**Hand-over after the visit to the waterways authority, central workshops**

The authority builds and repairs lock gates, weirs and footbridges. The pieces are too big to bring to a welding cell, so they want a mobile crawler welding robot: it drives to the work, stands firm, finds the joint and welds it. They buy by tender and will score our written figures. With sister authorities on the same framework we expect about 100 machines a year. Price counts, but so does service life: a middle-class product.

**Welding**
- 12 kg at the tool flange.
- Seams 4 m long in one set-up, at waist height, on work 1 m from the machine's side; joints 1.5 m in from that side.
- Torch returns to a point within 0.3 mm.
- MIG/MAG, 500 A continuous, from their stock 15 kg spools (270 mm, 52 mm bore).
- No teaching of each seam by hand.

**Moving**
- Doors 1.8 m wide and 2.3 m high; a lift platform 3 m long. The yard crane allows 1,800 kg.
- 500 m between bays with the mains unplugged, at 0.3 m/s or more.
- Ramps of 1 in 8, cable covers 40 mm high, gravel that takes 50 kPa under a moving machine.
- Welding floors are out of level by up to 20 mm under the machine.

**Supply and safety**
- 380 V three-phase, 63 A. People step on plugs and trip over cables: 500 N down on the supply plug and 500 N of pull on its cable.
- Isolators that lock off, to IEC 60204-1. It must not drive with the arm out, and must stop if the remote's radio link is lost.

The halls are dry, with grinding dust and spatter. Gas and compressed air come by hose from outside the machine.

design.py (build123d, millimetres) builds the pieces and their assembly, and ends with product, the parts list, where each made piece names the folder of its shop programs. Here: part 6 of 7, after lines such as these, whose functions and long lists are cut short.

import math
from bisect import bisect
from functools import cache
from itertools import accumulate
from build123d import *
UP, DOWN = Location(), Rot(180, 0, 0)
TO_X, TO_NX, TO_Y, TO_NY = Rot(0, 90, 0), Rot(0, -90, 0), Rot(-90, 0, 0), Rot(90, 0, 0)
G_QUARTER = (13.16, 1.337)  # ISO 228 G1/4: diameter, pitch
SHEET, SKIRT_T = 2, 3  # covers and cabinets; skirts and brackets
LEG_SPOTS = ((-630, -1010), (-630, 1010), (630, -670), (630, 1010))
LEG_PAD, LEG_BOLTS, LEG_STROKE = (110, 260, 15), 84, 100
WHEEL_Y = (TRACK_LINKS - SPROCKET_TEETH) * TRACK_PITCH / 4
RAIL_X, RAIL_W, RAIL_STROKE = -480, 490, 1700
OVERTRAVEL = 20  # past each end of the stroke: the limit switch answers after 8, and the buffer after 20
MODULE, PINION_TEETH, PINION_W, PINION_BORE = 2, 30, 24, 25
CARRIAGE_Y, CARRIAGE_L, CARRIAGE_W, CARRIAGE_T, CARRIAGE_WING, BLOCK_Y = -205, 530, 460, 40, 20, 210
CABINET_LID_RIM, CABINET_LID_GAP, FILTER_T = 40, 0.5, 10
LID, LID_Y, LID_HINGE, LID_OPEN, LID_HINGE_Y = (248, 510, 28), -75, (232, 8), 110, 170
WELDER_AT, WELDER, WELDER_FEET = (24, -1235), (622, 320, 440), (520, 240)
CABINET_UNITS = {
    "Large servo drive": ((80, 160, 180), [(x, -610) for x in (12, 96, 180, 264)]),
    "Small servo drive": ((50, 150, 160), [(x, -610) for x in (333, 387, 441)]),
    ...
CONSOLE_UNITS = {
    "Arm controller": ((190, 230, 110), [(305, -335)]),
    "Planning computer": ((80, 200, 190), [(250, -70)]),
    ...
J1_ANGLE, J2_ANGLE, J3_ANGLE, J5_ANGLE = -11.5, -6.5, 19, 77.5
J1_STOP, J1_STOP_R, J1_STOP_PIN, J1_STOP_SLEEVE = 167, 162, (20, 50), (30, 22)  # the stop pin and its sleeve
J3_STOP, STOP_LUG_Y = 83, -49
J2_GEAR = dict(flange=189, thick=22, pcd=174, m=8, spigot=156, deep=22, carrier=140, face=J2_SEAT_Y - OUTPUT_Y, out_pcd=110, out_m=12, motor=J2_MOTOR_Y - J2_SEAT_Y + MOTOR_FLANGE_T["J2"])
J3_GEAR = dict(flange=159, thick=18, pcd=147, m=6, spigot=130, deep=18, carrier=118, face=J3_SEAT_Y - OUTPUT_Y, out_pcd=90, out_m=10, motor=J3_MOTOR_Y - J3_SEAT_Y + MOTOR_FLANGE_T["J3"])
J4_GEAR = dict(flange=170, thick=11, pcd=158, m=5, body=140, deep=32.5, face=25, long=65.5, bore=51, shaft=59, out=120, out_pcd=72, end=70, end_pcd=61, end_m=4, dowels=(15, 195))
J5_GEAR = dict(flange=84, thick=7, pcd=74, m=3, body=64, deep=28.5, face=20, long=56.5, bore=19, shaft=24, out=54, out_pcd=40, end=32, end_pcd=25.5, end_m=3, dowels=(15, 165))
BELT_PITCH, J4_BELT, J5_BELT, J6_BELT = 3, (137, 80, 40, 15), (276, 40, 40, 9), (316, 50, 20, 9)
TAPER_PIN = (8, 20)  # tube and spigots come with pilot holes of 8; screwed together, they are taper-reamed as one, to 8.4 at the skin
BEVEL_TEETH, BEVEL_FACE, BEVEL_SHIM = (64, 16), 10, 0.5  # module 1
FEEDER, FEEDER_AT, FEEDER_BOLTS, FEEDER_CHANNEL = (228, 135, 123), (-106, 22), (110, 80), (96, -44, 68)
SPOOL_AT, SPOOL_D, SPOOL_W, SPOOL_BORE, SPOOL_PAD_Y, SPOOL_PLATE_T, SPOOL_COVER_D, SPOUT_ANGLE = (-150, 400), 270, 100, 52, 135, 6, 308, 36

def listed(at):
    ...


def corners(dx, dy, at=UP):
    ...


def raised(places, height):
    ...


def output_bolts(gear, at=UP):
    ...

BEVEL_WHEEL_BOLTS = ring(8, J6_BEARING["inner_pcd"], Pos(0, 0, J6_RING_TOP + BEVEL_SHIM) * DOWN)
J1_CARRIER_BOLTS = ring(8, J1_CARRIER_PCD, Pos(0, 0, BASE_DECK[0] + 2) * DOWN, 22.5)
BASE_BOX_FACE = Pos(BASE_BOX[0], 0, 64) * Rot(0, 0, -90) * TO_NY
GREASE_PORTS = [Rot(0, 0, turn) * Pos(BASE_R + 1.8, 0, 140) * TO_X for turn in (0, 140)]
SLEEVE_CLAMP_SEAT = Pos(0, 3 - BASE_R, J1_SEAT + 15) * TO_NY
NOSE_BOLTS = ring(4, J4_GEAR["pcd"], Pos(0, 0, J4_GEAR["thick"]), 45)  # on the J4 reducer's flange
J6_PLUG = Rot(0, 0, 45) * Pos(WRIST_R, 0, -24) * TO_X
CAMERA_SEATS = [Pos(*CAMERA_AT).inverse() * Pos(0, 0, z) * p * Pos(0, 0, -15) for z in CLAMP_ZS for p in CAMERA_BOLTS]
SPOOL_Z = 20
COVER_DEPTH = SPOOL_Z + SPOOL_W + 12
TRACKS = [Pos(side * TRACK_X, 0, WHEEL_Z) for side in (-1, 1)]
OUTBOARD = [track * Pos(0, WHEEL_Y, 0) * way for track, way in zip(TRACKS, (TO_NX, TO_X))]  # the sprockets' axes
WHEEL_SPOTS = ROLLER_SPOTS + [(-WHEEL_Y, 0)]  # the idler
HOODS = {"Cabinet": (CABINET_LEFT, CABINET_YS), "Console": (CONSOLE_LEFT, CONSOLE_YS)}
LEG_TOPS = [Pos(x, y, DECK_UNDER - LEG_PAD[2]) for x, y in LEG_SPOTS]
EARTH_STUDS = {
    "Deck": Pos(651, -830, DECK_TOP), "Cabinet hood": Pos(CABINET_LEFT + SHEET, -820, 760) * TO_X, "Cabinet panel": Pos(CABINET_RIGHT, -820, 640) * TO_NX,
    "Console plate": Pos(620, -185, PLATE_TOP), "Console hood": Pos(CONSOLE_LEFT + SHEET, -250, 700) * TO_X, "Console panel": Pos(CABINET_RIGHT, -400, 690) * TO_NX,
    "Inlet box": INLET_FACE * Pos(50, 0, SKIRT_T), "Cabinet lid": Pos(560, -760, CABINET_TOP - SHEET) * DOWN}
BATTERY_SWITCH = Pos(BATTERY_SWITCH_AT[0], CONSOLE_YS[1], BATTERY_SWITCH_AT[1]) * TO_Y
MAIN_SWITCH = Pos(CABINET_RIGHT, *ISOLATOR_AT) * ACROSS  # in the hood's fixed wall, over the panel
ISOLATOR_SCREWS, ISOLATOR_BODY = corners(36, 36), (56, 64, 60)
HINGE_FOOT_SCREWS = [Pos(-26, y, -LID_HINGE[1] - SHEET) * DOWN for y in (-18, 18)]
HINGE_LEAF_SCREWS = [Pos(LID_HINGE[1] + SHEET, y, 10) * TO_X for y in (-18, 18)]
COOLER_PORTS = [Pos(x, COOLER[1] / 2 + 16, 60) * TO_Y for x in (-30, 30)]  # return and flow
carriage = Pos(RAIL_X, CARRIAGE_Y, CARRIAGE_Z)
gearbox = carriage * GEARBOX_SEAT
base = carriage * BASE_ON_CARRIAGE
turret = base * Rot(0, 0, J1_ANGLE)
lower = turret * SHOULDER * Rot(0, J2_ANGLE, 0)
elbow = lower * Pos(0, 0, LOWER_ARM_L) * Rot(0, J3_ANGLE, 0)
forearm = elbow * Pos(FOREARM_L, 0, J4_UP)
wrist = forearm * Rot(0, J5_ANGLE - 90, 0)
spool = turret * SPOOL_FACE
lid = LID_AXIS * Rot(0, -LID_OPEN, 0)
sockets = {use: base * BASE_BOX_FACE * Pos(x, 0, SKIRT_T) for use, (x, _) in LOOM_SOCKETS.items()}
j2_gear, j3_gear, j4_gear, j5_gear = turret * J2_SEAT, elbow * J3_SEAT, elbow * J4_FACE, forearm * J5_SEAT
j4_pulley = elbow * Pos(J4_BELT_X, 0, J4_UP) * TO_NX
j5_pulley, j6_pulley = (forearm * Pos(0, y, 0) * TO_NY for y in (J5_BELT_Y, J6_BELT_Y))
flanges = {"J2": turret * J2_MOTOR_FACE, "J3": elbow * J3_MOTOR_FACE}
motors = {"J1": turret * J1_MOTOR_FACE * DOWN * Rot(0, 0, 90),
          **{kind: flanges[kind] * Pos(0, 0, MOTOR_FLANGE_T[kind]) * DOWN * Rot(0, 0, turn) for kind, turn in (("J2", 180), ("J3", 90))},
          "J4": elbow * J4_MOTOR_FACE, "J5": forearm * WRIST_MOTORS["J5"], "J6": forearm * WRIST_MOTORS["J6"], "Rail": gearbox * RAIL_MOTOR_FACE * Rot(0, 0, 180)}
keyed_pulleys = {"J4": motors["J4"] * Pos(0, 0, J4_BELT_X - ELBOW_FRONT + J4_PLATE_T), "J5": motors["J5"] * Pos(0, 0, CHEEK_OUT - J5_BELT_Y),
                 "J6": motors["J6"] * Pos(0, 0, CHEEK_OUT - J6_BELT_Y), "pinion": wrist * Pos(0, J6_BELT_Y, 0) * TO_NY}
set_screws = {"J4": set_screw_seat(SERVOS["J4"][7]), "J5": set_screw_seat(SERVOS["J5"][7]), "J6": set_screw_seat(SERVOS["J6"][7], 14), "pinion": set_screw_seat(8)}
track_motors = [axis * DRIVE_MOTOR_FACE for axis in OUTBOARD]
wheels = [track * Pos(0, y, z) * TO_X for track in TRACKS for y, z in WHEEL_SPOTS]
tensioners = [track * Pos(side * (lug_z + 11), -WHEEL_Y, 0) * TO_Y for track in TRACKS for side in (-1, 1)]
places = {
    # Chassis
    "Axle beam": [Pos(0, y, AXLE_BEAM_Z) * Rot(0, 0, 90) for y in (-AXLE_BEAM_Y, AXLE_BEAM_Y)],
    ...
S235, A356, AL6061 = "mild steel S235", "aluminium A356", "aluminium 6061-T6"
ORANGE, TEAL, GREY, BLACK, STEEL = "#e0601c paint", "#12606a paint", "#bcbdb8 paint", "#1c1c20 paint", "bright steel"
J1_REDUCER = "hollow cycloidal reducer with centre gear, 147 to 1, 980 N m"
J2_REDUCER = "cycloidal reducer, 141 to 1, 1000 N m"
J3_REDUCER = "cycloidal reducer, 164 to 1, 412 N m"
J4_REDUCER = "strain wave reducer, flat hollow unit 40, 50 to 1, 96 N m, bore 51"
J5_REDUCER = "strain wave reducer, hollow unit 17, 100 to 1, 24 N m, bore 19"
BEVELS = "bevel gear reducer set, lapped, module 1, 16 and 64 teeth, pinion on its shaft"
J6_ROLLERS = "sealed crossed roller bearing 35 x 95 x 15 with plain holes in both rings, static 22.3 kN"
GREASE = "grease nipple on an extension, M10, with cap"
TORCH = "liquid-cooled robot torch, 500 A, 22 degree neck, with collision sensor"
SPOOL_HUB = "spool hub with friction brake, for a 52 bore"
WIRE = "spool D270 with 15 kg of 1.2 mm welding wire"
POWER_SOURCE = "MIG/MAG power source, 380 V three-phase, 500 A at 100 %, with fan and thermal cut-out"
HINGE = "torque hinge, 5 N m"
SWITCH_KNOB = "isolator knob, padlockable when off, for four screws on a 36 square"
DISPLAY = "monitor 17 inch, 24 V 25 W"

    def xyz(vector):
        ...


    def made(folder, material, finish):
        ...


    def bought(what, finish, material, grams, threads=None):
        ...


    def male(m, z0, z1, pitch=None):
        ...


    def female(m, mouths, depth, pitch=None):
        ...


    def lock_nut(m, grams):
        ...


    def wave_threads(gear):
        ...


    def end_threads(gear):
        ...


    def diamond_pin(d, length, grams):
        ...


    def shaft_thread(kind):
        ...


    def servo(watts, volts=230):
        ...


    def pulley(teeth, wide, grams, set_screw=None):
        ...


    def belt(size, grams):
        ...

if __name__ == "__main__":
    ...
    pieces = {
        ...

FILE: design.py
        "Base plate screw": {"bought": "ISO4762 M5x10", "finish": "blackened steel"},
        "Loom socket": bought("keyed circular bulkhead connector M32 with plug, 12 poles, 400 V 20 A", "nickel", "brass", 160, male(32, 0, -12, 1.5)),
        "Wrist loom socket": bought("keyed circular bulkhead connector M32 with plug, 24 poles, 250 V 7.5 A", "nickel", "brass", 160, male(32, 0, -12, 1.5)),
        "Encoder socket": bought("keyed screened circular bulkhead connector M25 with plug, 26 poles, 50 V 3 A", "nickel", "brass", 100, male(25, 0, -12, 1.5)),
        "Tool socket": bought("keyed screened circular bulkhead connector M20 with plug, 12 poles, 50 V 3 A", "nickel", "brass", 70, male(20, 0, -12, 1.5)),
        "Socket nut": lock_nut(32, 14),
        "Encoder socket nut": lock_nut(25, 10),
        "Tool socket nut": lock_nut(20, 6),
        "Grease port": bought(GREASE, GREY, "steel", 60, male(10, 0, -10)),
        "Grease cap": bought(GREASE, "black plastic", "HDPE", 2),
        "J1 sleeve": made("j1_sleeve", S235, STEEL),
        "J1 seal": bought("shaft seal 250 x 270 x 11", "black rubber", "rubber NBR", 160),
        "Deck O-ring": {"bought": "ORING 70x2.5"},
        "J1 carrier": bought(J1_REDUCER, STEEL, "steel", 10500, female(12, raised(J1_CARRIER_BOLTS, -18), 24)),
        "J1 carrier screw": {"bought": "ISO4762 M12x35", "finish": "blackened steel"},
        "J1 case": bought(J1_REDUCER, "blackened steel", "steel", 7000),
        "J1 centre gear": bought(J1_REDUCER, STEEL, "steel", 2000),
        "J1 input gear": bought(J1_REDUCER, STEEL, "steel", 220),
        "J1 case screw": {"bought": "ISO4762 M10x40", "finish": "blackened steel"},
        "J1 O-ring": {"bought": "ORING 208x2.5"},
        "Turret": made("turret", "ductile iron", GREY),
        "J1 stop pin": {"bought": "ISO2338 20x50"},
        "J1 stop sleeve": bought("polyurethane buffer sleeve 19.5 x 30 x 22, 90 Shore A", "black rubber", "TPU", 10),
        "Sleeve clamp": bought("conduit clamp 24", "black plastic", "PA6", 14),
        "Sleeve clamp screw": {"bought": "ISO4762 M6x12", "finish": "blackened steel"},
        "Sleeve seal": bought("shaft seal 58 x 72 x 8", "black rubber", "rubber NBR", 20),
        "J1 motor": bought(servo(2000), BLACK, "steel", 8000),
        "J1 motor shaft": bought(servo(2000), STEEL, "steel", 2000, shaft_thread("J1")),
        "J1 input screw": {"bought": "ISO4762 M6x16", "finish": "blackened steel"},
        "Motor O-ring": {"bought": "ORING 105x2.5"},
        "J1 motor screw": {"bought": "ISO4762 M8x25", "finish": "blackened steel"},
        # J2 and lower arm
        "J2 case": bought(J2_REDUCER, "blackened steel", "steel", 3900),
        "J2 O-ring": {"bought": "ORING 152x2.5"},
        "J2 case screw": {"bought": "ISO4762 M8x35", "finish": "blackened steel"},
        "J2 carrier": bought(J2_REDUCER, STEEL, "steel", 7600, female(12, output_bolts(J2_GEAR, Pos(0, 0, J2_GEAR["face"])), 22)),
        "J2 input gear": bought(J2_REDUCER, STEEL, "steel", 120),
        "J2 motor flange": made("j2_motor_flange", AL6061, "black aluminium"),
        "J2 motor": bought(servo(2000), BLACK, "steel", 8000),
        "J2 motor shaft": bought(servo(2000), STEEL, "steel", 2000, shaft_thread("J2")),
        "J2 input screw": {"bought": "ISO4762 M6x30", "finish": "blackened steel"},
        "J2 motor screw": {"bought": "ISO4762 M8x50", "finish": "blackened steel"},
        "Grease nipple": bought("grease nipple DIN71412 A, M6", "zinc steel", "steel", 3, male(6, 0, -6)),
        "Outlet plug": bought("screw plug DIN906 M8 x 1", "zinc steel", "steel", 2.5, male(8, 0, -8, 1)),
        "Hub O-ring": {"bought": "ORING 30x2.5"},
        "Lower arm": made("lower_arm", A356, GREY),
        "J2 output screw": {"bought": "ISO4762 M12x45", "finish": "blackened steel"},
        "J2 output washer": {"bought": "ISO7089 M12"},
        "Hub dowel": diamond_pin(8, 20, 6.1),
        "Shoulder cap": made("shoulder_cap", "PA12", GREY),
        "Elbow cap": made("elbow_cap", "PA12", GREY),
        "Cap screw": {"bought": "ISO4762 M6x16", "finish": "blackened steel"},
        "Cap washer": {"bought": "ISO7089 M6"},
        "Core plug": bought("hole plug 50", "light grey plastic", "LDPE", 8),
        "Loom clip": bought("conduit clip 30", "grey plastic", "PA6", 12),
        "Clip screw": {"bought": "ISO4762 M6x12", "finish": "blackened steel"},
        "Dress clamp": bought("conduit clamp 40", "black plastic", "PA6", 22),
        "Dress clamp screw": {"bought": "ISO4762 M6x12", "finish": "blackened steel"},
        # J3, elbow and J4
        "J3 carrier": bought(J3_REDUCER, STEEL, "steel", 4100, female(10, output_bolts(J3_GEAR, Pos(0, 0, J3_GEAR["face"])), 22)),
        "J3 output screw": {"bought": "ISO4762 M10x45", "finish": "blackened steel"},
        "J3 output washer": {"bought": "ISO7089 M10"},
        "J3 case": bought(J3_REDUCER, "blackened steel", "steel", 2100),
        "J3 O-ring": {"bought": "ORING 126x2.5"},
        "J3 case screw": {"bought": "ISO4762 M6x30", "finish": "blackened steel"},
        "J3 input gear": bought(J3_REDUCER, STEEL, "steel", 100),
        "J3 motor flange": made("j3_motor_flange", AL6061, "black aluminium"),
        "J3 motor": bought(servo(1000), BLACK, "steel", 3800),
        "J3 motor shaft": bought(servo(1000), STEEL, "steel", 760, shaft_thread("J3")),
        "J3 input screw": {"bought": "ISO4762 M5x30", "finish": "blackened steel"},
        "J3 motor O-ring": {"bought": "ORING 90x2.5"},
        "J3 motor screw": {"bought": "ISO4762 M8x40", "finish": "blackened steel"},
        "Elbow": made("elbow", A356, GREY),
        "J3 cover": made("j3_cover", "PA12", GREY),
        "J3 cover screw": {"bought": "ISO4762 M4x12", "finish": "blackened steel"},
        "Elbow bumper": bought("rubber buffer 40 x 24, M8 stud", "dark grey rubber", "rubber NR", 50, male(8, 0, -8)),
        "Air valve": bought("solenoid valve 24 V 3 W for the nozzle's air blast", "white plastic", "aluminium", 150),
        "Valve screw": {"bought": "ISO4762 M4x12", "finish": "blackened steel"},
        "Roll housing": made("roll_housing", AL6061, GREY),
        "Roll dowel": {"bought": "ISO2338 10x24"},
        "Roll diamond pin": diamond_pin(10, 24, 11),
        "Roll housing screw": {"bought": "ISO4762 M10x50", "finish": "blackened steel"},
        "Roll housing washer": {"bought": "ISO7089 M10"},
        "J4 housing": bought(J4_REDUCER, "grey steel", "alloy steel", 3060, female(3, NOSE_BOLTS, J4_GEAR["thick"])),
        "J4 output": bought(J4_REDUCER, STEEL, "bearing steel", 1100, wave_threads(J4_GEAR)),
        "J4 input": bought(J4_REDUCER, STEEL, "alloy steel", 440, end_threads(J4_GEAR)),
        "J4 housing screw": {"bought": "ISO4762 M5x20", "finish": "blackened steel"},
        "J4 pulley": pulley(J4_BELT[1], 15, 120),
        "J4 pulley screw": {"bought": "ISO4762 M4x25", "finish": "blackened steel"},
        "J4 belt": belt(J4_BELT, 13),
        "J4 motor pulley": pulley(J4_BELT[2], 15, 45, set_screws["J4"]),
        "J4 plate": made("j4_plate", "aluminium 5052-H32", GREY),
        "J4 plate screw": {"bought": "ISO4762 M5x16", "finish": "blackened steel"},
        "J4 motor": bought(servo(400), BLACK, "steel", 1300),

        "J4 motor shaft": bought(servo(400), STEEL, "steel", 290),
        "J4 motor screw": {"bought": "ISO4762 M4x12", "finish": "blackened steel"},
        "Nose cone": made("nose_cone", "PA12", GREY),
        "Nose screw": {"bought": "ISO4762 M3x16", "finish": "blackened steel"},
        # Forearm and wrist
        "Forearm hub": made("forearm_hub", "steel C45", GREY),
        "Hub screw": {"bought": "ISO4762 M5x20", "finish": "blackened steel"},
        "J4 dowel": {"bought": "ISO2338 4x14"},
        "J4 diamond pin": diamond_pin(4, 14, 1.1),
        "Guide pipe": made("guide_pipe", AL6061, "aluminium"),
        "Forearm tube": made("forearm_tube", AL6061, GREY),
        "Tube screw": {"bought": "ISO7380 M5x10"},
        "Tube dowel": bought("taper pin with pulling thread ISO8736 A 8x20", STEEL, "steel", 7, female(5, Pos(0, 0, TAPER_PIN[1]), 8)),
        "Wrist housing": made("wrist_housing", A356, GREY),
        "Wrist liner": made("wrist_liner", "PA12", BLACK),
        "Liner grommet": bought("slit rubber grommet 9 in 17", "black rubber", "rubber EPDM", 3),
        "J5 plate": made("j5_plate", S235, "blackened steel"),
        "J6 plate": made("j6_plate", S235, "blackened steel"),
        "Motor plate screw": {"bought": "ISO4762 M4x12", "finish": "blackened steel"},
        "J5 motor": bought(servo(200), BLACK, "steel", 1000),
        "J5 motor shaft": bought(servo(200), STEEL, "steel", 250),
        "J5 motor screw": {"bought": "ISO4762 M4x12", "finish": "blackened steel"},
        "J6 motor": bought(servo(100) + ", on a 5 to 1 planetary head", BLACK, "steel", 850),
        "J6 motor shaft": bought(servo(100) + ", on a 5 to 1 planetary head", STEEL, "steel", 150),
        "J6 motor screw": {"bought": "ISO4762 M3x10", "finish": "blackened steel"},
        "J5 motor pulley": pulley(J5_BELT[2], 9, 32, set_screws["J5"]),
        "J6 motor pulley": pulley(J6_BELT[2], 9, 10, set_screws["J6"]),
        "J5 belt": belt(J5_BELT, 17),
        "J6 belt": belt(J6_BELT, 19),
        "J5 housing": bought(J5_REDUCER, "grey steel", "alloy steel", 680),
        "J5 output": bought(J5_REDUCER, STEEL, "bearing steel", 200, wave_threads(J5_GEAR)),
        "J5 input": bought(J5_REDUCER, STEEL, "alloy steel", 120, end_threads(J5_GEAR)),
        "J5 housing screw": {"bought": "ISO4762 M3x16", "finish": "blackened steel"},
        "J5 pulley": pulley(J5_BELT[1], 9, 28),
        "J5 pulley screw": {"bought": "ISO4762 M3x18", "finish": "blackened steel"},
        "Cheek cover": made("cheek_cover", A356, GREY),
        "Cheek screw": {"bought": "ISO4762 M4x40", "finish": "blackened steel"},
        "Wrist body": made("wrist_body", AL6061, GREY),
        "J5 output screw": {"bought": "ISO4762 M3x20", "finish": "blackened steel"},
        "J5 dowel": {"bought": "ISO2338 4x12"},
        "J5 diamond pin": diamond_pin(4, 12, 0.9),
        "J6 grease plug": bought("screw plug DIN906 M8 x 1", "zinc steel", "steel", 2.5, male(8, 0, -8, 1)),
        "Head bearing inner": {"bought": "BEARING 6900"},
        "Head bearing outer": {"bought": "BEARING 6900"},
        "Pinion bearing inner": {"bought": "BEARING 6800"},
        "Pinion bearing outer": {"bought": "BEARING 6800"},
        "Bevel pinion": bought(BEVELS, STEEL, "case-hardening steel", 80),
        "J6 pulley": pulley(J6_BELT[1], 9, 52, set_screws["pinion"]),
        "Set screw": {"bought": "ISO4026 M3x4"},
        "J6 bearing outer": bought(J6_ROLLERS, "ground steel", "bearing steel", 371),
        "J6 bearing inner": bought(J6_ROLLERS, "ground steel", "bearing steel", 249),
        "J6 bearing screw": {"bought": "ISO4762 M4x20", "finish": "blackened steel"},
        "Bevel wheel": bought(BEVELS, STEEL, "case-hardening steel", 430, female(4, BEVEL_WHEEL_BOLTS, 12)),
        "Bevel shim": made("bevel_shim", "stainless steel 304", "stainless steel"),
        "J6 sleeve": made("j6_sleeve", AL6061, "aluminium"),
        "J6 V-ring": bought("V-ring seal for a 35 shaft", "black rubber", "rubber FKM", 4),
        "Tool flange": made("tool_flange", "steel C45", "blackened steel"),
        "Flange dowel": diamond_pin(5, 12, 1.4),
        "Flange screw": {"bought": "ISO4762 M4x35", "finish": "blackened steel"},
        "J6 cap": made("j6_cap", "PA12", GREY),
        "J6 cap screw": {"bought": "ISO4762 M3x10", "finish": "blackened steel"},
        # Welding gear
        "Collision sensor": bought(TORCH, "aluminium", "aluminium", 900),
        "Torch holder": bought(TORCH, "black plastic", "PA6-GF30", 600),
        "Torch nut": bought(TORCH, "#9a4a3a paint", "aluminium", 120),
        "Torch neck": bought(TORCH, "stainless steel", "stainless steel", 550),
        "Torch nozzle": bought(TORCH, "nickel", "copper", 160),
        "Torch screw": {"bought": "ISO4762 M4x16", "finish": "blackened steel"},
        "Camera clamp": made("camera_clamp", AL6061, "black aluminium"),
        "Clamp screw": {"bought": "ISO4762 M5x25", "finish": "blackened steel"},
        "Camera": bought("structured-light stereo camera, 300 to 800 mm, IP65, 24 V 20 W", "#353b3d paint", "aluminium", 700, female(5, CAMERA_SEATS, 9)),
        "Camera screw": {"bought": "ISO4762 M5x20", "finish": "blackened steel"},
        "Feeder bracket": made("feeder_bracket", S235, BLACK),
        "Feeder bracket screw": {"bought": "ISO4762 M6x12", "finish": "blackened steel"},
        "Feeder": bought("four-roll wire feeder with gas valve, 0.8 to 1.6 mm, 24 V 100 W", BLACK, "steel", 6000, female(6, corners(*FEEDER_BOLTS, Pos(-45, 0, 0) * DOWN), 12)),
        "Feeder screw": {"bought": "ISO4762 M6x12", "finish": "blackened steel"},
        "Feeder side screw": {"bought": "ISO7380 M5x8"},
        "Feeder side nut": {"bought": "CLINCH M5"},
        "Spool bracket": made("spool_bracket", S235, "zinc steel"),
        "Spool bracket screw": {"bought": "ISO4762 M8x16", "finish": "blackened steel"},
        "Spool cover back": bought("spool cover 300, back half with outlet", "clear", "PC", 450),
        "Spool spindle": bought(SPOOL_HUB, "black plastic", "steel", 600, female(6, Pos(0, 0, COVER_DEPTH - 3), 14)),
        "Spool hub": bought(SPOOL_HUB, "black plastic", "PA6", 200, male(SPOOL_BORE, SPOOL_Z + SPOOL_W, SPOOL_Z + SPOOL_W + 6, 1.5)),
        "Spindle screw": {"bought": "ISO4762 M5x12", "finish": "blackened steel"},
        "Spool": bought(WIRE, "#3a3d44 plastic", "PS", 700),
        "Wire coil": bought(WIRE, "copper", "steel", 15000),
        "Spool nut": bought("spool hub nut M52 x 1.5", "black plastic", "PA6", 11, female(SPOOL_BORE, Pos(0, 0, 6), 6, 1.5)),
        "Spool cover front": bought("spool cover 300, lid", "clear", "PC", 400),
        "Spool cover screw": {"bought": "ISO4762 M6x12", "finish": "blackened steel"},
        "Welder": bought(POWER_SOURCE, TEAL, "steel", 49000, female(8, corners(*WELDER_FEET, DOWN), 16)),
        "Welder front": bought(POWER_SOURCE, "black plastic", "ABS V0", 2500),
        "Welder plug": bought(POWER_SOURCE, "nickel", "brass", 70),
        "Welder handle": bought(POWER_SOURCE, "black plastic", "PA6-GF30", 200),
        "Welder case screw": bought(POWER_SOURCE, "zinc steel", "steel", 1.8),
        "Welder screw": {"bought": "ISO4762 M8x16", "finish": "blackened steel"},
        "Cooler": bought("torch water cooler, 380 V 300 W", TEAL, "steel", 20000, female(G_QUARTER[0], COOLER_PORTS[0], 12, G_QUARTER[1])),
        "Flow switch": bought("water flow switch G1/4, two contacts 24 V 0.5 A, open under 1 l/min", "brass", "brass", 110, male(G_QUARTER[0], 0, -10, G_QUARTER[1])),
        "Cooler screw": {"bought": "ISO4762 M6x10", "finish": "blackened steel"},
        "Torch cleaner": bought("torch cleaning station with wire cutter, 24 V, air 6 bar", "blue paint", "steel", 14000),
        "Cleaner screw": {"bought": "ISO4762 M6x16", "finish": "blackened steel"},
        # Cabinet and console
        "Cabinet hood": made("cabinet_hood", S235, ORANGE),
        "Cabinet front": made("cabinet_front", S235, ORANGE),
        "Cabinet back": made("cabinet_back", S235, ORANGE),
        "Cabinet panel": made("cabinet_panel", S235, ORANGE),
        "Panel grip": bought("recessed pull, snap-in, for a 20 x 56 cut-out in 2 mm sheet", "grey plastic", "PA6", 8),
        "Cabinet plate": made("cabinet_plate", S235, "zinc steel"),
        "Cabinet lid": made("cabinet_lid", S235, ORANGE),
        "Cabinet lid screw": {"bought": "ISO7380 M4x10"},
        "Cabinet lid nut": {"bought": "CLINCH M4"},
        "Console hood": made("console_hood", S235, ORANGE),
        "Console front": made("console_front", S235, ORANGE),
        "Console back": made("console_back", S235, ORANGE),
        "Console panel": made("console_panel", S235, ORANGE),
        "Console plate": made("console_plate", S235, "zinc steel"),
        "Monitor recess": made("monitor_recess", S235, ORANGE),
        "Hood screw": {"bought": "ISO4762 M5x8", "finish": "blackened steel"},
        "Hood washer": {"bought": "ISO7089 M5"},
        "Plate screw": {"bought": "ISO4762 M5x16", "finish": "blackened steel"},
        "Plate spacer": bought("spacer sleeve 5.3 x 14 x 7", "zinc steel", "steel", 7.2),
        "Panel screw": {"bought": "ISO7380 M4x8"},
        "Grommet": bought("rubber grommet 42 in 50", "black rubber", "rubber EPDM", 12),
        "Desk entry": bought("rubber membrane grommet for a 50 hole, pierced for three leads", "black rubber", "rubber EPDM", 20),
        "Monitor entry": bought("rubber membrane grommet for a 50 hole, pierced for one lead", "black rubber", "rubber EPDM", 20),
        "Fan": bought("fan 120 x 25, 24 V 6 W", "black plastic", "PBT-GF30 V0", 160),
        "Fan screw": {"bought": "ISO4762 M4x35", "finish": "blackened steel"},
        "Fan filter": bought("filter grille 120 with fibre mat and threaded inserts", "black plastic", "PC-ABS V0", 80, female(4, corners(105, 105, DOWN), FILTER_T - 1)),
        "Panel nut": {"bought": "CLINCH M4"},
        "Earth stud": bought("earth weld stud M6 with toothed washer, ring lug and nut", "copper", "steel", 8),
        "Isolator knob": bought(SWITCH_KNOB, "#8e1520 plastic", "PA6", 60),
        "Isolator": bought("three-pole load switch 400 V 63 A with terminal shrouds", "dark grey plastic", "PA6-GF30 V0", 250, female(4, raised(ISOLATOR_SCREWS, -SHEET), 10)),
        "Isolator screw": {"bought": "ISO4762 M4x16", "finish": "blackened steel"},
        "Stop button": bought("emergency stop mushroom head 40 for a 22 hole", "red plastic", "PA6", 40, male(22, 0, -14, 1)),
        "Stop contacts": bought("contact block, two break contacts, 24 V 3 A", "black plastic", "PA6-GF30 V0", 30, female(22, Pos(0, 0, -SHEET), 14, 1)),
        "Reset button": bought("push button head, flush, for a 22 hole", "blue plastic", "PA6", 20, male(22, 0, -14, 1)),
        "Reset contacts": bought("contact block, two make contacts, 24 V 3 A", "black plastic", "PA6-GF30 V0", 30, female(22, Pos(0, 0, -SHEET), 14, 1)),
        "Battery isolator knob": bought(SWITCH_KNOB, "#8e1520 plastic", "PA6", 60),
        "Battery isolator": bought("two-pole battery switch 100 V DC 250 A", "dark grey plastic", "PA6-GF30 V0", 400, female(4, raised(ISOLATOR_SCREWS, -SHEET), 10)),
        "Large servo drive": bought("servo drive 230 V three-phase, 2 kW, 36 A peak, with brake output and safe torque off", "light grey plastic", "PC-ABS V0", 2400),
        "Small servo drive": bought("servo drive 230 V three-phase, 400 W, 9 A peak, with brake output and safe torque off", "light grey plastic", "PC-ABS V0", 1100),
        "Transformer": bought("autotransformer 380 to 230 V three-phase, 5 kVA", "grey paint", "steel", 16000),
        "Mains filter": bought("mains filter 400 V 16 A", "grey paint", "steel", 800),
        "Contactor": bought("contactor 400 V 65 A with mirror contact, coil 24 V 5 W", "light grey plastic", "steel", 900),
        "Breaker": bought("circuit breaker, three-pole, 400 V 63 A", "light grey plastic", "steel", 380),
        "Branch breaker": bought("circuit breaker, three-pole, 400 V 16 A", "grey paint", "steel", 340),
        "Transformer breaker": bought("circuit breaker, three-pole, 400 V 13 A", "grey paint", "steel", 340),
        "Wrist drive breaker": bought("circuit breaker, three-pole, 400 V 6 A", "grey paint", "steel", 340),
        "Motor terminals": bought("terminal strip, 24 terminals of three tiers at 6.2 pitch, 72 poles, 400 V 41 A", "grey paint", "steel", 700),
        "Terminal block": bought("terminal block with earth bar, 400 V 76 A", "grey paint", "steel", 250),
        "Arm controller": bought("robot motion controller for six axes and two outer ones, 24 V 40 W", "grey paint", "steel", 2500),
        "Planning computer": bought("fanless industrial computer, 24 V 90 W", "grey paint", "steel", 3200),
        "Radio receiver": bought("radio remote receiver with two forcibly guided stop contacts, 24 V 3 W", "grey paint", "steel", 350),
        "Power supply": bought("enclosed power supply, 380 V in, 24 V 960 W out, short-circuit proof", "grey paint", "steel", 2400),
        "Crawler drive": bought("two-axis servo drive 72 V, 2 x 100 A peak, with brake, jack and main contactor outputs", "light grey plastic", "steel", 2800),
        "Charger": bought("battery charger, 380 V in, 84 V 15 A out, fused", "grey paint", "steel", 3500),
        "Converter": bought("DC converter, 60 to 90 V in, 24 V 480 W out, fused", "grey paint", "steel", 1400),
        "Diode module": bought("redundancy diode module, two inputs, 24 V 40 A", "grey paint", "steel", 500),
        "Control fuses": bought("fuse block 24 V 60 A, nine ways, with blade fuses of 1 to 15 A", "black plastic", "PA6-GF30 V0", 180),
        "Battery fuses": bought("bus bar pair 100 V DC 250 A with two branch fuses 10 x 38, 20 A and 12 A, breaking 20 kA", "black plastic", "PA6-GF30 V0", 320),
        "Precharge resistor": bought("aluminium-housed resistor 22 ohm 100 W", "aluminium", "aluminium", 110),
        "Battery contactor": bought("contactor 100 V DC 200 A with mirror contact, coil 24 V 4 W", "light grey plastic", "steel", 450),
        "Signal terminals": bought("terminal strip 24 V 10 A with fuses and an Ethernet coupler", "grey paint", "steel", 180),
        "Unit screw": {"bought": "ISO4762 M4x8", "finish": "blackened steel"},
        "Relay board": made("relay_board", "FR4", "green"),
        "Board spacer": bought("spacer sleeve 3.2 x 6 x 8", "white plastic", "PA6", 0.2),
        "Board screw": {"bought": "ISO4762 M3x16", "finish": "blackened steel"},
        "Hinge foot": bought(HINGE, "black paint", "zinc", 90, female(4, raised(HINGE_FOOT_SCREWS, -SHEET), 5.5)),
        "Hinge leaf": bought(HINGE, "black paint", "zinc", 35, female(4, raised(HINGE_LEAF_SCREWS, -SHEET), 4)),
        "Hinge foot screw": {"bought": "ISO4762 M4x6", "finish": "blackened steel"},
        "Hinge leaf screw": {"bought": "ISO4762 M4x6", "finish": "blackened steel"},
        "Lid": made("lid", S235, ORANGE),
        "Monitor": bought(DISPLAY, "black plastic", "PC-ABS V0", 2000, female(4, corners(100, 100, DOWN), 10)),
        "Screen": bought(DISPLAY, "#c8ccd0 plastic", "glass", 300),
        "Monitor screw": {"bought": "ISO7380 M4x10"},
        "Keyboard": bought("industrial keyboard, USB", "grey plastic", "ABS", 700),
        "Pendant": bought("teach pendant with enabling switch and two-channel emergency stop, 24 V", "light grey plastic", "PC-ABS V0", 600),
    }

    def every(*names):
        return [f"{name}-{k + 1}" for name in names for k in range(len(places.get(name, [name])))]

    SOCKETS, SOCKET_NUTS = ("Loom socket", "Wrist loom socket", "Encoder socket", "Tool socket"), ("Socket nut", "Encoder socket nut", "Tool socket nut")
    bodies = {
        "frame": ["Deck-1"],
        "carriage": every("Guide block", "Carriage", "Block screw", "Striker", "Striker screw", "Rail gearbox", "Rail motor", "Rail motor screw", "Rail gearbox screw", "Chain bracket",
            "Chain bracket screw", "Chain screw", "Chain nut", "Base", "Base dowel", "Base diamond pin", "Base bolt", "Base plate", "Base plate screw", *SOCKETS, *SOCKET_NUTS, "Grease port", "Grease cap",
            "J1 sleeve", "J1 seal", "Deck O-ring", "J1 carrier", "J1 carrier screw"),
        "pinion": every("Rail gearbox output", "Pinion", "Pinion washer", "Pinion screw"),
        "rail rotor": every("Rail sun gear", "Rail sun screw", "Rail motor shaft"),
        "turret": every("J1 case", "J1 case screw", "J1 O-ring", "Turret", "Sleeve seal", "J1 motor", "Motor O-ring", "J1 motor screw", "J2 case", "J2 O-ring", "J2 case screw", "J2 motor",
            "J1 stop pin", "J1 stop sleeve", "Sleeve clamp", "Sleeve clamp screw", "J2 motor flange",
            "J2 motor screw", "Spool bracket", "Spool bracket screw", "Spool cover back", "Spool spindle", "Spindle screw", "Spool cover front", "Spool cover screw"),
        "J1 centre gear": every("J1 centre gear"),
        "J1 rotor": every("J1 input gear", "J1 input screw", "J1 motor shaft"),
        "lower arm": every("J2 carrier", "Hub O-ring", "Lower arm", "J2 output screw", "Shoulder cap", "Elbow cap", "Cap screw", "Cap washer", "Core plug", "Loom clip", "Clip screw", "J3 carrier",
            "J3 output screw", "Hub dowel", "J2 output washer", "J3 output washer", "Dress clamp", "Dress clamp screw"),
        "J2 rotor": every("J2 input gear", "J2 input screw", "J2 motor shaft"),
        "elbow": every("J3 case", "J3 O-ring", "J3 case screw", "J3 motor", "J3 motor O-ring", "J3 motor screw", "Elbow", "J3 cover", "J3 cover screw", "Elbow bumper", "Air valve", "Valve screw",
            "Roll housing", "Roll dowel", "Roll diamond pin", "Roll housing screw", "J4 housing", "J4 housing screw", "J4 belt", "J4 plate", "J4 plate screw", "J4 motor", "J4 motor screw", "Nose cone", "Nose screw",
            "Feeder bracket", "Feeder bracket screw", "Feeder", "Feeder screw", "Feeder side screw", "Feeder side nut", "J3 motor flange", "Roll housing washer"),
        "J3 rotor": every("J3 input gear", "J3 input screw", "J3 motor shaft"),
        "forearm": every("J4 output", "Forearm hub", "Hub screw", "Guide pipe", "Forearm tube", "Tube screw", "Wrist housing", "J5 plate", "J6 plate", "Motor plate screw", "J5 motor",
            "J5 motor screw", "J6 motor", "J6 motor screw", "J5 belt", "J6 belt", "J5 housing", "J5 housing screw", "Cheek cover", "Cheek screw", "J4 dowel", "J4 diamond pin", "Tube dowel", "Wrist liner", "Liner grommet"),
        "J4 input": every("J4 input", "J4 pulley", "J4 pulley screw"),
        "J4 rotor": every("J4 motor pulley", "J4 motor shaft"),
        "J5 rotor": every("J5 motor shaft", "J5 motor pulley"),
        "J6 rotor": every("J6 motor shaft", "J6 motor pulley"),
        "wrist": every("J5 output", "Wrist body", "J5 output screw", "J6 bearing outer", "J6 bearing screw", "J6 cap", "J6 cap screw", "J5 dowel", "J5 diamond pin", "J6 grease plug", "Head bearing outer"),
        "J5 input": every("J5 input", "J5 pulley", "J5 pulley screw", "Pinion bearing outer"),
        "J6 shaft": every("Head bearing inner", "Pinion bearing inner", "Bevel pinion", "J6 pulley"),
        "flange": every("J6 bearing inner", "Bevel wheel", "Tool flange", "Flange screw", "Collision sensor", "Torch holder", "Torch nut", "Torch neck", "Torch nozzle", "Torch screw", "Camera clamp",
            "Clamp screw", "Camera", "Camera screw", "Bevel shim", "J6 sleeve", "J6 V-ring", "Flange dowel"),
        "spool": every("Spool hub", "Spool", "Wire coil", "Spool nut"),
        "lid": every("Hinge leaf", "Hinge leaf screw", "Lid", "Monitor", "Screen", "Monitor screw"),
    }

    def one(name, *numbers):
        return [f"{name}-{k}" for k in numbers]

    SIDES, LEGS, WHEELS = {1: "left", 2: "right"}, range(1, len(LEG_SPOTS) + 1), range(1, len(wheels) + 1)
    IDLERS = {side: side * len(WHEEL_SPOTS) for side in SIDES}
    bodies["carriage"] += ["Chain end-1"]
    bodies["turret"] += ["Grease nipple-1", "Outlet plug-1"]
    bodies["lower arm"] += one("Outlet plug", 2, 3)
    bodies["elbow"] += ["Grease nipple-2"]
    for k, carrier in enumerate(("J4 rotor", "J5 rotor", "J6 rotor", "J6 shaft"), 1):
        bodies[carrier] += [f"Set screw-{k}"]
    bodies |= {f"leg {k}": [f"Jack ram-{k}", f"Foot-{k}"] for k in LEGS}
    bodies |= {f"wheel {k}": [f"Roller-{k}", *one("Roller bearing outer", 2 * k - 1, 2 * k)] for k in WHEELS}
    for k, side in SIDES.items():
        bodies[f"wheel {IDLERS[k]}"] += [f"Idler ring-{k}"]
        bodies[f"{side} sprocket"] = [f"Track gearbox output-{k}", f"Sprocket-{k}", *one("Sprocket screw", *range(8 * k - 7, 8 * k + 1))]
        bodies[f"{side} rotor"] = [f"Track sun gear-{k}", f"Track sun screw-{k}", f"Track motor shaft-{k}"]

    # ---- Joins
    def pairs(kind, *rows):
        """Each row names a piece and the piece that it joins: the copies of the one are shared out evenly among those of the other."""
        return [[copy, every(b)[k * len(every(b)) // len(every(a))], kind] for a, b in rows for k, copy in enumerate(every(a))]

    def crossing(kind, these, those):
        return [[a, b, kind] for a in these for b in those]

    # The screws of the reducers' outputs are of class 12.9, and their washers are hardened to 300 HV.
    # Every screw goes in with medium threadlocker, and those in a grease room with sealant under the head; neither is listed
    joins = [
        *crossing("weld", every("Track plate", "Main beam"), every("Axle beam")),
        *[[f"Drive doubler-{k}", other, "weld"] for k in SIDES for other in (f"Track plate-{k + 1}", "Axle beam-2")],
        *crossing("weld", every("Cross member", "Front member"), ["Main beam-2", "Deck-1"]),
        *crossing("weld", every("Cross member", "Well floor"), ["Main beam-1"]),
        *crossing("weld", every("Leg pad"), ["Deck-1"]), ["Leg pad-1", "Front member-1", "weld"], *crossing("weld", one("Leg pad", 1, 3), ["Cross member-1"]), ["Leg pad-3", "Cross member-2", "weld"],
        *crossing("weld", one("Leg pad", 2, 4), one("Cross member", 5, 6)), *crossing("weld", ["Outrigger-1"], ["Main beam-1", "Well floor-1"]),
        ["Tray strip-1", "Main beam-2", "weld"], ["Tray strip-2", "Main beam-1", "weld"], ["Skirt bar-1", "Deck-1", "weld"],
        *[[f"{name}-1", stud, "weld"] for stud, name in zip(every("Earth stud"), EARTH_STUDS)],
        *crossing("weld", one("Eye block", 1, 3), ["Cross member-1"]),
        *crossing("weld", one("Eye block", 2, 4), ["Cross member-5"]),
        *crossing("weld", every("Skirt cleat"), ["Well skirt-1"]),
        *pairs("weld", ("Tension lug", "Track plate"), ("Chain tray", "Bed tie")),
        *[[f"Idler ring-{k}", f"Roller-{IDLERS[k]}", "weld"] for k in SIDES],
        *[join for k in SIDES for join in crossing("weld", one("Bed foot", *range(4 * k - 3, 4 * k + 1)) + one("Bed tie", 2 * k - 1, 2 * k), one("Bed beam", 2 * k - 1, 2 * k))],
        *[[f"{name}-{k}", f"Bed beam-{2 * k - inner}", "weld"] for k in SIDES for name, inner in (("Rack seat bar", 1), ("Seat bar", 0), ("Buffer post", 0), ("Switch shelf", 0))],
        *pairs("weld", ("Cabinet front", "Cabinet hood"), ("Cabinet back", "Cabinet hood"), ("Console front", "Console hood"), ("Console back", "Console hood"), ("Monitor recess", "Console hood")),
        *crossing("weld", every("Inlet wall", "Inlet back"), ["Inlet box-1"]), *crossing("weld", one("Inlet wall", 2, 3), ["Inlet back-1"]),
        *pairs("press", ("Roller bearing inner", "Roller axle"), ("Roller bearing outer", "Roller"), ("Base dowel", "Carriage"), ("J1 sleeve", "Base"), ("J1 seal", "Base"), ("Sleeve seal", "Turret"),
               ("Guide pipe", "Forearm hub"), ("Pinion bearing inner", "Bevel pinion"), ("Roll dowel", "Elbow"), ("Head bearing inner", "Bevel pinion"), ("Head bearing outer", "Wrist body"),
               ("Pinion bearing outer", "J5 input"), ("J1 stop pin", "Turret"), ("J1 stop sleeve", "J1 stop pin"), ("Hub dowel", "Lower arm"), ("J4 dowel", "Forearm hub"), ("J5 dowel", "Wrist body"),
               ("Tube dowel", "Forearm tube"), ("J6 sleeve", "Bevel wheel"), ("J6 V-ring", "J6 sleeve"), ("Flange dowel", "Tool flange"),
               ("Base diamond pin", "Carriage"), ("Roll diamond pin", "Elbow"), ("J4 diamond pin", "Forearm hub"), ("J5 diamond pin", "Wrist body")),
        *crossing("press", every("Splice dowel"), ["Bed tie-2"]),
        *pairs("snap", ("Deck grommet", "Deck"), ("Core plug", "Lower arm"), ("Desk entry", "Console hood"), ("Monitor entry", "Monitor recess")),
        *pairs("snap", ("Deck edge strip", "Deck"), ("Liner grommet", "Wrist liner"), ("Panel grip", "Cabinet panel")), ["Tray edge strip-1", "Chain tray-2", "snap"],
        *[[copy, f"{wall}-1", "snap"] for copy, wall in zip(every("Grommet"), ["Cabinet hood"] * 2 + ["Console hood"] + ["Trough"] * 2 + ["Duct"] * 3)],
        *crossing("press", one("Trough nut", 1, 2), ["Trough-1"]), *crossing("press", one("Trough nut", 3, 4, 5), ["Duct-1"]), *pairs("press", ("Chain anchor nut", "Chain tray")),
        *pairs("press", ("Chain nut", "Chain bracket"), ("Inlet nut", "Inlet box"), ("Feeder side nut", "Feeder bracket"), ("Cabinet lid nut", "Cabinet hood")),
        *[[copy, f"{name} hood-1", "press"] for k, name in enumerate(HOODS) for copy in every("Panel nut")[6 * k:6 * k + 6]],
        *pairs("clamp", ("Camera clamp", "Torch holder")),
        *pairs("glue", ("Wrist liner", "Wrist housing")),
        *pairs("rests", ("Keyboard", "Console hood"), ("Pendant", "Console hood")),  # they lie loose on their leads
    ]

    # ---- Joints, gearing and drives
    def way(frame):
        return xyz(Plane(frame).z_dir)

    def hinge(name, on, moves, frame, span=None, **more):
        return {"name": name, "type": "hinge", "on": on, "moves": moves, "at": xyz(frame.position), "axis": way(frame)} | ({"range": span} if span else {}) | more

    def rotor(name, on, frame):
        return hinge(name, on, name, frame)

    RAIL_RANGE = [side * (RAIL_STROKE / 2 + OVERTRAVEL) - CARRIAGE_Y for side in (-1, 1)]  # from buffer to buffer
    J1_RANGE = [side * J1_STOP - J1_ANGLE for side in (-1, 1)]  # from stop to stop; the controller keeps 2 degrees short of these, and of J3's
    joints = [
        {"name": "rail", "type": "slide", "on": "frame", "moves": "carriage", "at": xyz(carriage.position), "axis": [0, 1, 0], "range": RAIL_RANGE},
        hinge("J1", "carriage", "turret", turret, J1_RANGE),
        hinge("J2", "turret", "lower arm", lower * TO_Y, [-80 - J2_ANGLE, 135 - J2_ANGLE]),
        hinge("J3", "lower arm", "elbow", elbow * TO_Y, [-155 - J3_ANGLE, J3_STOP - J3_ANGLE]),
        hinge("J4", "elbow", "forearm", j4_gear, [-180, 180]),
        hinge("J5", "forearm", "wrist", forearm * TO_Y, [-130 - J5_ANGLE, 130 - J5_ANGLE]),
        hinge("J6", "wrist", "flange", wrist * DOWN, [-360, 360]),
        rotor("pinion", "carriage", gearbox), rotor("rail rotor", "carriage", gearbox),
        rotor("J1 centre gear", "turret", turret), rotor("J1 rotor", "turret", motors["J1"] * DOWN),
        rotor("J2 rotor", "turret", motors["J2"] * DOWN), rotor("J3 rotor", "elbow", motors["J3"] * DOWN),
        rotor("J4 input", "elbow", j4_gear), rotor("J4 rotor", "elbow", motors["J4"]),
        rotor("J5 input", "forearm", j5_gear), rotor("J5 rotor", "forearm", motors["J5"] * DOWN),
        rotor("J6 shaft", "wrist", wrist * TO_Y), rotor("J6 rotor", "forearm", motors["J6"] * DOWN),
        hinge("spool", "turret", "spool", spool, holds_by=["Spool hub-1", "Spool spindle-1"]),
        hinge("lid", "frame", "lid", lid * TO_Y, [0, LID_OPEN], holds_by=["Hinge leaf-1", "Hinge foot-1"]),
        *[{"name": f"leg {k}", "type": "slide", "on": "frame", "moves": f"leg {k}", "at": xyz(top.position), "axis": [0, 0, -1], "range": [0, LEG_STROKE]} for k, top in zip(LEGS, LEG_TOPS)],
        *[rotor(f"wheel {k}", "frame", wheel) for k, wheel in zip(WHEELS, wheels)],
        *[rotor(f"{side} {part}", "frame", TRACKS[k - 1] * Pos(0, WHEEL_Y, 0) * TO_X) for k, side in SIDES.items() for part in ("sprocket", "rotor")],
    ]
    stops = [
        *[{"joint": "rail", "at": end, "between": [f"Striker-{k}", f"Buffer-{k}"]} for k, end in zip(SIDES, RAIL_RANGE)],
        *[{"joint": "J1", "at": end, "between": ["J1 stop sleeve-1", "Base-1"]} for end in J1_RANGE],
        {"joint": "J3", "at": J3_STOP - J3_ANGLE, "between": ["Elbow bumper-1", "Lower arm-1"]},
        *[{"joint": f"leg {k}", "at": end, "between": [f"Jack ram-{k}", f"Jack-{k}"]} for k in LEGS for end in (0, LEG_STROKE)],
        {"joint": "lid", "at": 0, "between": ["Hinge leaf-1", "Hinge foot-1"]}, {"joint": "lid", "at": LID_OPEN, "between": ["Lid-1", "Console hood-1"]},
    ]

    def geared(follows, drive, ratio, a, b, k=1):
        return {"follows": follows, "drive": drive, "ratio": ratio, "between": [f"{a}-{k}", f"{b}-{k}"], "unit": True}

    def belted(joint, drive):
        return {"follows": f"{joint} rotor", "drive": drive, "between": [f"{joint} motor pulley-1", f"{joint} pulley-1"], "belt": f"{joint} belt-1"}

    couples = [
        {"follows": "pinion", "drive": "rail", "ratio": -360 / (math.pi * MODULE * PINION_TEETH), "between": ["Pinion-1", "Rack-1"]},
        geared("rail rotor", "pinion", 15, "Rail sun gear", "Rail gearbox output"),
        geared("J1 centre gear", "J1", 36.75, "J1 centre gear", "J1 carrier"), geared("J1 rotor", "J1 centre gear", -4, "J1 input gear", "J1 centre gear"),
        geared("J2 rotor", "J2", 141, "J2 input gear", "J2 carrier"),
        geared("J3 rotor", "J3", -164, "J3 input gear", "J3 carrier"),
        geared("J4 input", "J4", -50, "J4 input", "J4 output"), belted("J4", "J4 input"),
        geared("J5 input", "J5", -100, "J5 input", "J5 output"), belted("J5", "J5 input"),
        {"follows": "J6 shaft", "drive": "J6", "ratio": BEVEL_TEETH[0] / BEVEL_TEETH[1], "between": ["Bevel pinion-1", "Bevel wheel-1"]}, belted("J6", "J6 shaft"),
        *[geared(f"{side} rotor", f"{side} sprocket", 80, "Track sun gear", "Track gearbox output", k) for k, side in SIDES.items()],
        *[{"follows": f"wheel {IDLERS[k]}", "drive": f"{side} sprocket", "between": [f"Idler ring-{k}", f"Sprocket-{k}"], "belt": f"Track-{k}"} for k, side in SIDES.items()],
    ]

    def drive(joint, motor, rated, peak, speed, k=1):
        return {"joint": joint, "by": [f"{motor} motor-{k}", f"{motor} motor shaft-{k}"], "rated": rated, "peak": peak, "speed": speed, "brake": True}

    # Rated: the lesser of the reducer's rating and motor x ratio x efficiency. J1 9.55 x 147 x 0.75, J2 9.55 x 141 x 0.75, J3 3.18 x 164 x 0.8, J4 1.27 x 100 x 0.7,
    # J5 0.64 x 100 x 0.7, J6 0.32 x 50 x 0.85, rail 4.77 x 15 x 0.95 on a radius of 30, tracks 9.55 x 80 x 0.9. The belt and the pinion's bearing limit the peak of J6.
    drives = [
        drive("rail", "Rail", 2250, 5000, 300), drive("J1", "J1", 980, 2450, 160), drive("J2", "J2", 950, 2400, 160), drive("J3", "J3", 400, 1030, 160),
        drive("J4", "J4", 76, 216, 300), drive("J5", "J5", 24, 54, 300), drive("J6", "J6", 13, 20, 500) | {"with": "J5"},
        *[drive(f"{side} sprocket", "Track", 685, 1400, 180, k) for k, side in SIDES.items()],
        *[{"joint": f"leg {k}", "by": [f"Jack-{k}", f"Jack ram-{k}"], "rated": 10000, "peak": 12000, "speed": 8, "brake": True} for k in LEGS],
    ]

    # ---- Order of assembly
    def put(copies, frame=UP, travel=200):
        """The copies, or all copies of the piece named, come from the frame's +z."""
        return {"put": every(copies) if isinstance(copies, str) and copies[0] != "@" else listed(copies), "from": way(frame), "travel": travel}

    def each(name, travel=70, turn=UP, numbers=None, then=None):
        """Each copy comes along its own axis, as screws do; "then" is a second move, on the way out."""
        steps = {}
        for k in numbers or range(1, len(places[name]) + 1):
            steps.setdefault(tuple(way(places[name][k - 1] * turn)), []).append(f"{name}-{k}")
        return [{"put": copies} | ({"path": [xyz(Vector(axis) * travel), list(then)]} if then else {"from": list(axis), "travel": travel}) for axis, copies in steps.items()]

    def screws(*names):
        return [step for name in names for step in each(name)]

    def group(name, steps, frame=UP, travel=300):
        return [{"group": name, "steps": steps}, put("@" + name, frame, travel)]

    def by_path(copies, frame, *moves):
        return {"put": copies, "path": [xyz((frame * Pos(move)).position - frame.position) for move in moves]}

    def laid_on(name):
        return {"put": every(name), "in_place": "wound"}

    def motor_unit(kind, gear, frame, k=1):
        """A motor goes in with its first gear on the shaft."""
        screw = each(gear.replace("gear", "screw"), numbers=[k])
        return group(f"{kind} drive {k}", [put([f"{kind} motor-{k}", f"{kind} motor shaft-{k}"]), put([f"{gear}-{k}"], frame, 60), *screw], frame * DOWN, 150)

    def bearing(name, k, frame, travel=80):
        return put([f"{name} inner-{k}", f"{name} outer-{k}"], frame, travel)

    def wheel_unit(k):
        rim = [put([f"Idler ring-{side}"], TO_X) for side in SIDES if IDLERS[side] == k]
        return group(f"roller {k}", [put([f"Roller-{k}"]), *rim, put([f"Roller axle-{k}"], TO_X), bearing("Roller bearing", 2 * k - 1, TO_X), bearing("Roller bearing", 2 * k, TO_NX),
                                     *each("Axle spacer", 30, numbers=(2 * k - 1, 2 * k))], DOWN)

    def bed_half(k):
        tray = group(f"chain tray {k}", [put([f"Chain tray-{k}"]), *each("Chain anchor nut", 20, numbers=(2 * k - 1, 2 * k))])
        return group(f"bed {k}", [put(one("Bed foot", *range(4 * k - 3, 4 * k + 1))), put(one("Bed beam", 2 * k - 1, 2 * k)), put(one("Bed tie", 2 * k - 1, 2 * k)),
                                  put([f"Rack seat bar-{k}", f"Seat bar-{k}"]), *tray, put([f"Buffer post-{k}"]), put([f"Switch shelf-{k}"])])

    def crawler_drive(k):
        axis = OUTBOARD[k - 1]
        return [put([f"Track gearbox-{k}", f"Track gearbox output-{k}"], axis * DOWN), by_path([f"Sprocket-{k}"], TRACKS[k - 1], (10 * (2 * k - 3), 0, 0), (0, 0, -350)),
                *each("Track gearbox screw", 220, numbers=range(8 * k - 7, 8 * k + 1), then=(0, 0, -400)), *motor_unit("Track", "Track sun gear", track_motors[k - 1], k)]

    def set_screw(kind):
        return each("Set screw", 24, numbers=[list(keyed_pulleys).index(kind) + 1])

    def earth_stud(name):
        return each("Earth stud", 30, numbers=[list(EARTH_STUDS).index(name) + 1])

    def hood_steps(name, k, *welded):
        return [put(f"{name} hood"), *each("Panel nut", 20, numbers=range(6 * k - 5, 6 * k + 1)), *earth_stud(f"{name} hood"),
                *welded, put(f"{name} front", TO_NY), put(f"{name} back", TO_Y), put([f"Fan filter-{k}"], TO_NX, 40), put([f"Fan-{k}"], TO_X, 40), *each("Fan screw", 40, numbers=range(4 * k - 3, 4 * k + 1))]

    def wrist_motor(kind):
        motor = motors[kind]
        return group(f"{kind} drive", [put(f"{kind} plate"), put(every(f"{kind} motor", f"{kind} motor shaft"), motor * DOWN, 60), *screws(f"{kind} motor screw"), put(f"{kind} motor pulley", motor, 60), *set_screw(kind)], motor)

    chassis_steps = [
        put("Axle beam"), put(["Track plate-2"], TO_NX), put(["Track plate-1"], TO_NX), put(["Track plate-3"], TO_X), put(["Track plate-4"], TO_X), put("Tension lug", DOWN), put("Drive doubler", DOWN),
        put("Main beam"), put("Tray strip", DOWN), put(every("Cross member", "Front member", "Outrigger")), put("Well floor"), put("Eye block"), put("Deck"), put("Leg pad", DOWN, 420), put("Skirt bar", TO_NY),
        *earth_stud("Deck"), put(every("Deck grommet", "Deck edge strip")), put("Bed shim"),
        *group("bed", [*bed_half(1), *bed_half(2), *[step for name in ("Splice dowel", "Splice washer", "Splice bolt", "Splice nut") for step in each(name, 220, then=(0, 0, -200))]]), *screws("Bed washer", "Bed bolt"),
        *[step for k in WHEELS for step in wheel_unit(k)], put("Axle shim", DOWN, 300), put("Tension block", DOWN), *screws("Axle screw", "Idler screw"),
        *crawler_drive(1), *crawler_drive(2), *screws("Sprocket screw"), *each("Track motor screw", 220, then=(0, 0, -400)),
        *group("battery", [put("Battery tray"), put("Battery", travel=250), *screws("Battery screw")], DOWN, 350), *screws("Tray screw"), laid_on("Track"),
        *[step for k in range(1, len(tensioners) + 1) for step in group(f"tensioner {k}", [put([f"Tension screw-{k}"]), put([f"Tension nut-{k}"], TO_NY, 90)], TO_Y, 70)],
        *[put([f"Jack-{k}", f"Jack ram-{k}"], DOWN, 420) for k in LEGS], *screws("Jack screw"), put("Foot", DOWN)]  # the tracks go on from outboard, before the jacks
    rail_steps = [
        put("Guide rail"), *screws("Guide screw"), put("Rack"), *screws("Rack screw"), put(one("Guide block", 2, 4), TO_Y, 1400), put(one("Guide block", 1, 3), TO_NY, 1000),
        put("Tray edge strip"), put(["Chain run-1", "Chain end-2"]), *screws("Chain anchor screw"),
        *group("carriage", [put("Carriage"), put("Striker", DOWN), *screws("Striker screw"), put(every("Rail gearbox", "Rail gearbox output")), *screws("Rail gearbox screw"),
                            put("Pinion", DOWN), put("Pinion washer", DOWN), *screws("Pinion screw"), *motor_unit("Rail", "Rail sun gear", motors["Rail"]), *screws("Rail motor screw"), put(every("Base dowel", "Base diamond pin"))]),
        *screws("Block screw"), *group("chain bracket", [put("Chain bracket"), *each("Chain nut", 20)]), *screws("Chain bracket screw"), put(["Chain end-1"]), *screws("Chain screw"),
        *each("Limit switch"), *each("Buffer", 20), put(["End plate-1"], TO_NY), put(["End plate-2"], TO_Y), *screws("End plate screw"), put("Rail cover"), *screws("Cover screw")]

    wrist_steps = [
        put("Wrist housing"), *group("wrist liner", [put("Wrist liner"), *each("Liner grommet", 20)], forearm * TO_X, 600),
        put(every("J5 housing", "J5 output", "J5 input"), j5_gear), *screws("J5 housing screw"),
        *group("wrist body", [put("Wrist body"), *each("J5 dowel", 30, DOWN), *each("J5 diamond pin", 30, DOWN), put("J6 grease plug", wrist * J6_PLUG, 30)], j5_gear), *screws("J5 output screw"),
        *group("J6 shaft", [put("Bevel pinion"), bearing("Head bearing", 1, j5_gear * DOWN, 120)], j5_gear, 150), bearing("Pinion bearing", 1, j5_gear * DOWN),
        put("J5 pulley", j5_pulley), *screws("J5 pulley screw"), put("J6 pulley", j6_pulley), *set_screw("pinion"),
        *group("flange", [put("Bevel wheel"), put("J6 sleeve", wrist), put("Bevel shim", wrist * DOWN), put(every("J6 bearing outer", "J6 bearing inner"), wrist * DOWN)], wrist * DOWN), *screws("J6 bearing screw"),
        put("Tool flange", wrist * DOWN), *screws("Flange screw"), put("Flange dowel", wrist * DOWN), put("J6 cap", wrist), *screws("J6 cap screw"), put("J6 V-ring", wrist),
        *wrist_motor("J5"), *wrist_motor("J6"), laid_on("J5 belt"), laid_on("J6 belt"), *screws("Motor plate screw"), put("Cheek cover", j5_pulley), *screws("Cheek screw")]
    roll_steps = [
        put("Roll housing"), *group("J4 reducer", [put(every("J4 housing", "J4 output", "J4 input")), put("J4 pulley", j4_pulley), *screws("J4 pulley screw")], j4_gear), *screws("J4 housing screw"),
        *group("J4 drive", [put("J4 plate"), put(every("J4 motor", "J4 motor shaft"), j4_pulley), *screws("J4 motor screw"), put("J4 motor pulley", j4_gear), *set_screw("J4")], j4_pulley),
        laid_on("J4 belt"), *screws("J4 plate screw"),  # the belt is hooked over the motor's pulley as the plate goes on
        *group("forearm hub", [put("Forearm hub"), put("Guide pipe", j4_pulley), *each("J4 dowel", 30, DOWN), *each("J4 diamond pin", 30, DOWN)], j4_gear), *screws("Hub screw"), put("Nose cone", j4_gear), *screws("Nose screw")]
    elbow_steps = [
        put("Elbow"), *group("J3 reducer", [put(every("J3 case", "J3 carrier")), laid_on("J3 O-ring")], j3_gear), *screws("J3 case screw"),
        *each("Grease nipple", numbers=[2]), put(["J3 motor O-ring-1"], flanges["J3"]), put("J3 motor flange", flanges["J3"]), put(["J3 motor O-ring-2"], flanges["J3"]),
        *motor_unit("J3", "J3 input gear", motors["J3"]), *screws("J3 motor screw"), put("J3 cover", elbow * TO_Y), *screws("J3 cover screw"),
        put("Air valve", elbow * TO_Y), *screws("Valve screw"), put("Elbow bumper", elbow * DOWN), *each("Roll dowel"), *each("Roll diamond pin", 30, DOWN), *group("roll unit", roll_steps, j4_gear), *screws("Roll housing washer", "Roll housing screw")]
    arm_steps = [
        put("Base"), put("J1 sleeve"), put("J1 seal"), put("Deck O-ring"),
        *group("plugs", [put("Base plate"), put(every(*SOCKETS), sockets["power"], 70), put(every(*SOCKET_NUTS), sockets["power"] * DOWN, 70)], base * BASE_BOX_FACE), *screws("Base plate screw"),
        *group("turret", [put("Turret"), put("J1 stop pin", DOWN), put("J1 stop sleeve", DOWN), put("Sleeve clamp", turret * SLEEVE_CLAMP_SEAT), *screws("Sleeve clamp screw"),
                          put("Sleeve seal", DOWN), put("J1 O-ring", DOWN), put(every("J1 case", "J1 carrier", "J1 centre gear"), DOWN), *screws("J1 case screw")]), *screws("J1 carrier screw"),
        *[put([f"Grease port-{k + 1}", f"Grease cap-{k + 1}"], base * port) for k, port in enumerate(GREASE_PORTS)],
        put(["Motor O-ring-1"]), *motor_unit("J1", "J1 input gear", motors["J1"]), *screws("J1 motor screw"),
        *group("J2 reducer", [put(every("J2 case", "J2 carrier")), laid_on("J2 O-ring")], j2_gear), *screws("J2 case screw"),
        *each("Grease nipple", numbers=[1]), put(["Motor O-ring-2"], flanges["J2"]), put("J2 motor flange", flanges["J2"]), put(["Motor O-ring-3"], flanges["J2"]),
        *motor_unit("J2", "J2 input gear", motors["J2"]), *screws("J2 motor screw"),
        *group("lower arm", [put("Lower arm"), put(every("Hub O-ring", "Hub dowel"), turret * TO_Y)], j2_gear), *screws("J2 output washer", "J2 output screw"),
        *group("elbow", elbow_steps, elbow * TO_Y), *screws("J3 output washer", "J3 output screw"),
        *screws("Outlet plug"), put(every("Shoulder cap", "Elbow cap", "Core plug"), j2_gear), *screws("Cap washer", "Cap screw"), *screws("Loom clip", "Clip screw", "Dress clamp", "Dress clamp screw"),
        put("Forearm tube", j4_gear), *group("wrist", wrist_steps, j4_gear), *screws("Tube screw", "Tube dowel")]
    bolting_down = [*each("Base bolt", 50, numbers=(1, 2), then=(900, 0, 0)), *each("Base bolt", 50, numbers=(3, 4), then=(-900, 0, 0))]
    welding_steps = [
        put("Spool bracket", spool), *screws("Spool bracket screw"), put("Spool cover back", spool), put(every("Spool spindle", "Spool hub"), spool), *screws("Spindle screw"),
        put(every("Spool", "Wire coil"), spool), put("Spool nut", spool), put("Spool cover front", spool), *screws("Spool cover screw"),
        *group("feeder bracket", [put("Feeder bracket"), *each("Feeder side nut", 20), *screws("Feeder side screw")], elbow), *screws("Feeder bracket screw"), put("Feeder", elbow), *screws("Feeder screw"),
        put(every("Collision sensor", "Torch holder", "Torch nut", "Torch neck", "Torch nozzle"), wrist * DOWN), *each("Torch screw", 300, then=xyz(Plane(wrist).y_dir * 200)),
        *[by_path([f"Camera clamp-{k}"], wrist, (0, 0, -225 - 26 * (2 - k)), (-20, 0, -120)) for k in (1, 2)], put("Camera", wrist * TO_Y), *screws("Camera screw", "Clamp screw")]
    cabinet_steps = [
        put("Cooler", travel=450), *screws("Cooler screw"), put("Flow switch", TO_Y, 60), put("Torch cleaner"), *screws("Cleaner screw"),
        put("Plate spacer"), put("Cabinet plate"), *group("console plate", [put("Console plate"), *earth_stud("Console plate")]), *screws("Plate screw"), put(every(*CABINET_UNITS, *CONSOLE_UNITS)), *screws("Unit screw"), put("Board spacer"), put("Relay board"), *screws("Board screw"),
        *group("cabinet", [*hood_steps("Cabinet", 1), put(one("Grommet", 1, 2), TO_NX), *each("Cabinet lid nut", 20),
                           put("Isolator knob", MAIN_SWITCH), put("Isolator", MAIN_SWITCH * DOWN, 60), *each("Isolator screw", numbers=range(1, 5))], travel=450),
        *group("console", [*hood_steps("Console", 2, put("Monitor recess", DOWN, 420)),
                           *each("Grommet", 20, numbers=[3]), put(every("Desk entry", "Monitor entry"), travel=60), put(every("Stop button", "Reset button")), put(every("Stop contacts", "Reset contacts"), DOWN, 60),
                           put("Battery isolator knob", BATTERY_SWITCH), put("Battery isolator", BATTERY_SWITCH * DOWN, 60), *each("Isolator screw", numbers=range(5, 9)),
                           *group("lid", [put("Lid"), *[put([f"Hinge foot-{k}", f"Hinge leaf-{k}"], lid * TO_NX) for k in (1, 2)], *screws("Hinge leaf screw"),
                                          put(every("Monitor", "Screen"), lid * DOWN), *screws("Monitor screw")]), *screws("Hinge foot screw")], travel=450),
        *[step for name in ("Hood washer", "Hood screw") for step in each(name, 450, numbers=(1, 2, 5, 6)) + each(name, 90, numbers=(3, 4, 7, 8), then=(300, 0, 0))],
        *group("panel", [put("Cabinet panel"), *earth_stud("Cabinet panel"), put("Panel grip", TO_X, 40)], TO_X),
        *group("console panel", [put("Console panel"), *earth_stud("Console panel")], TO_X), *screws("Panel screw"), put(every("Keyboard", "Pendant"))]
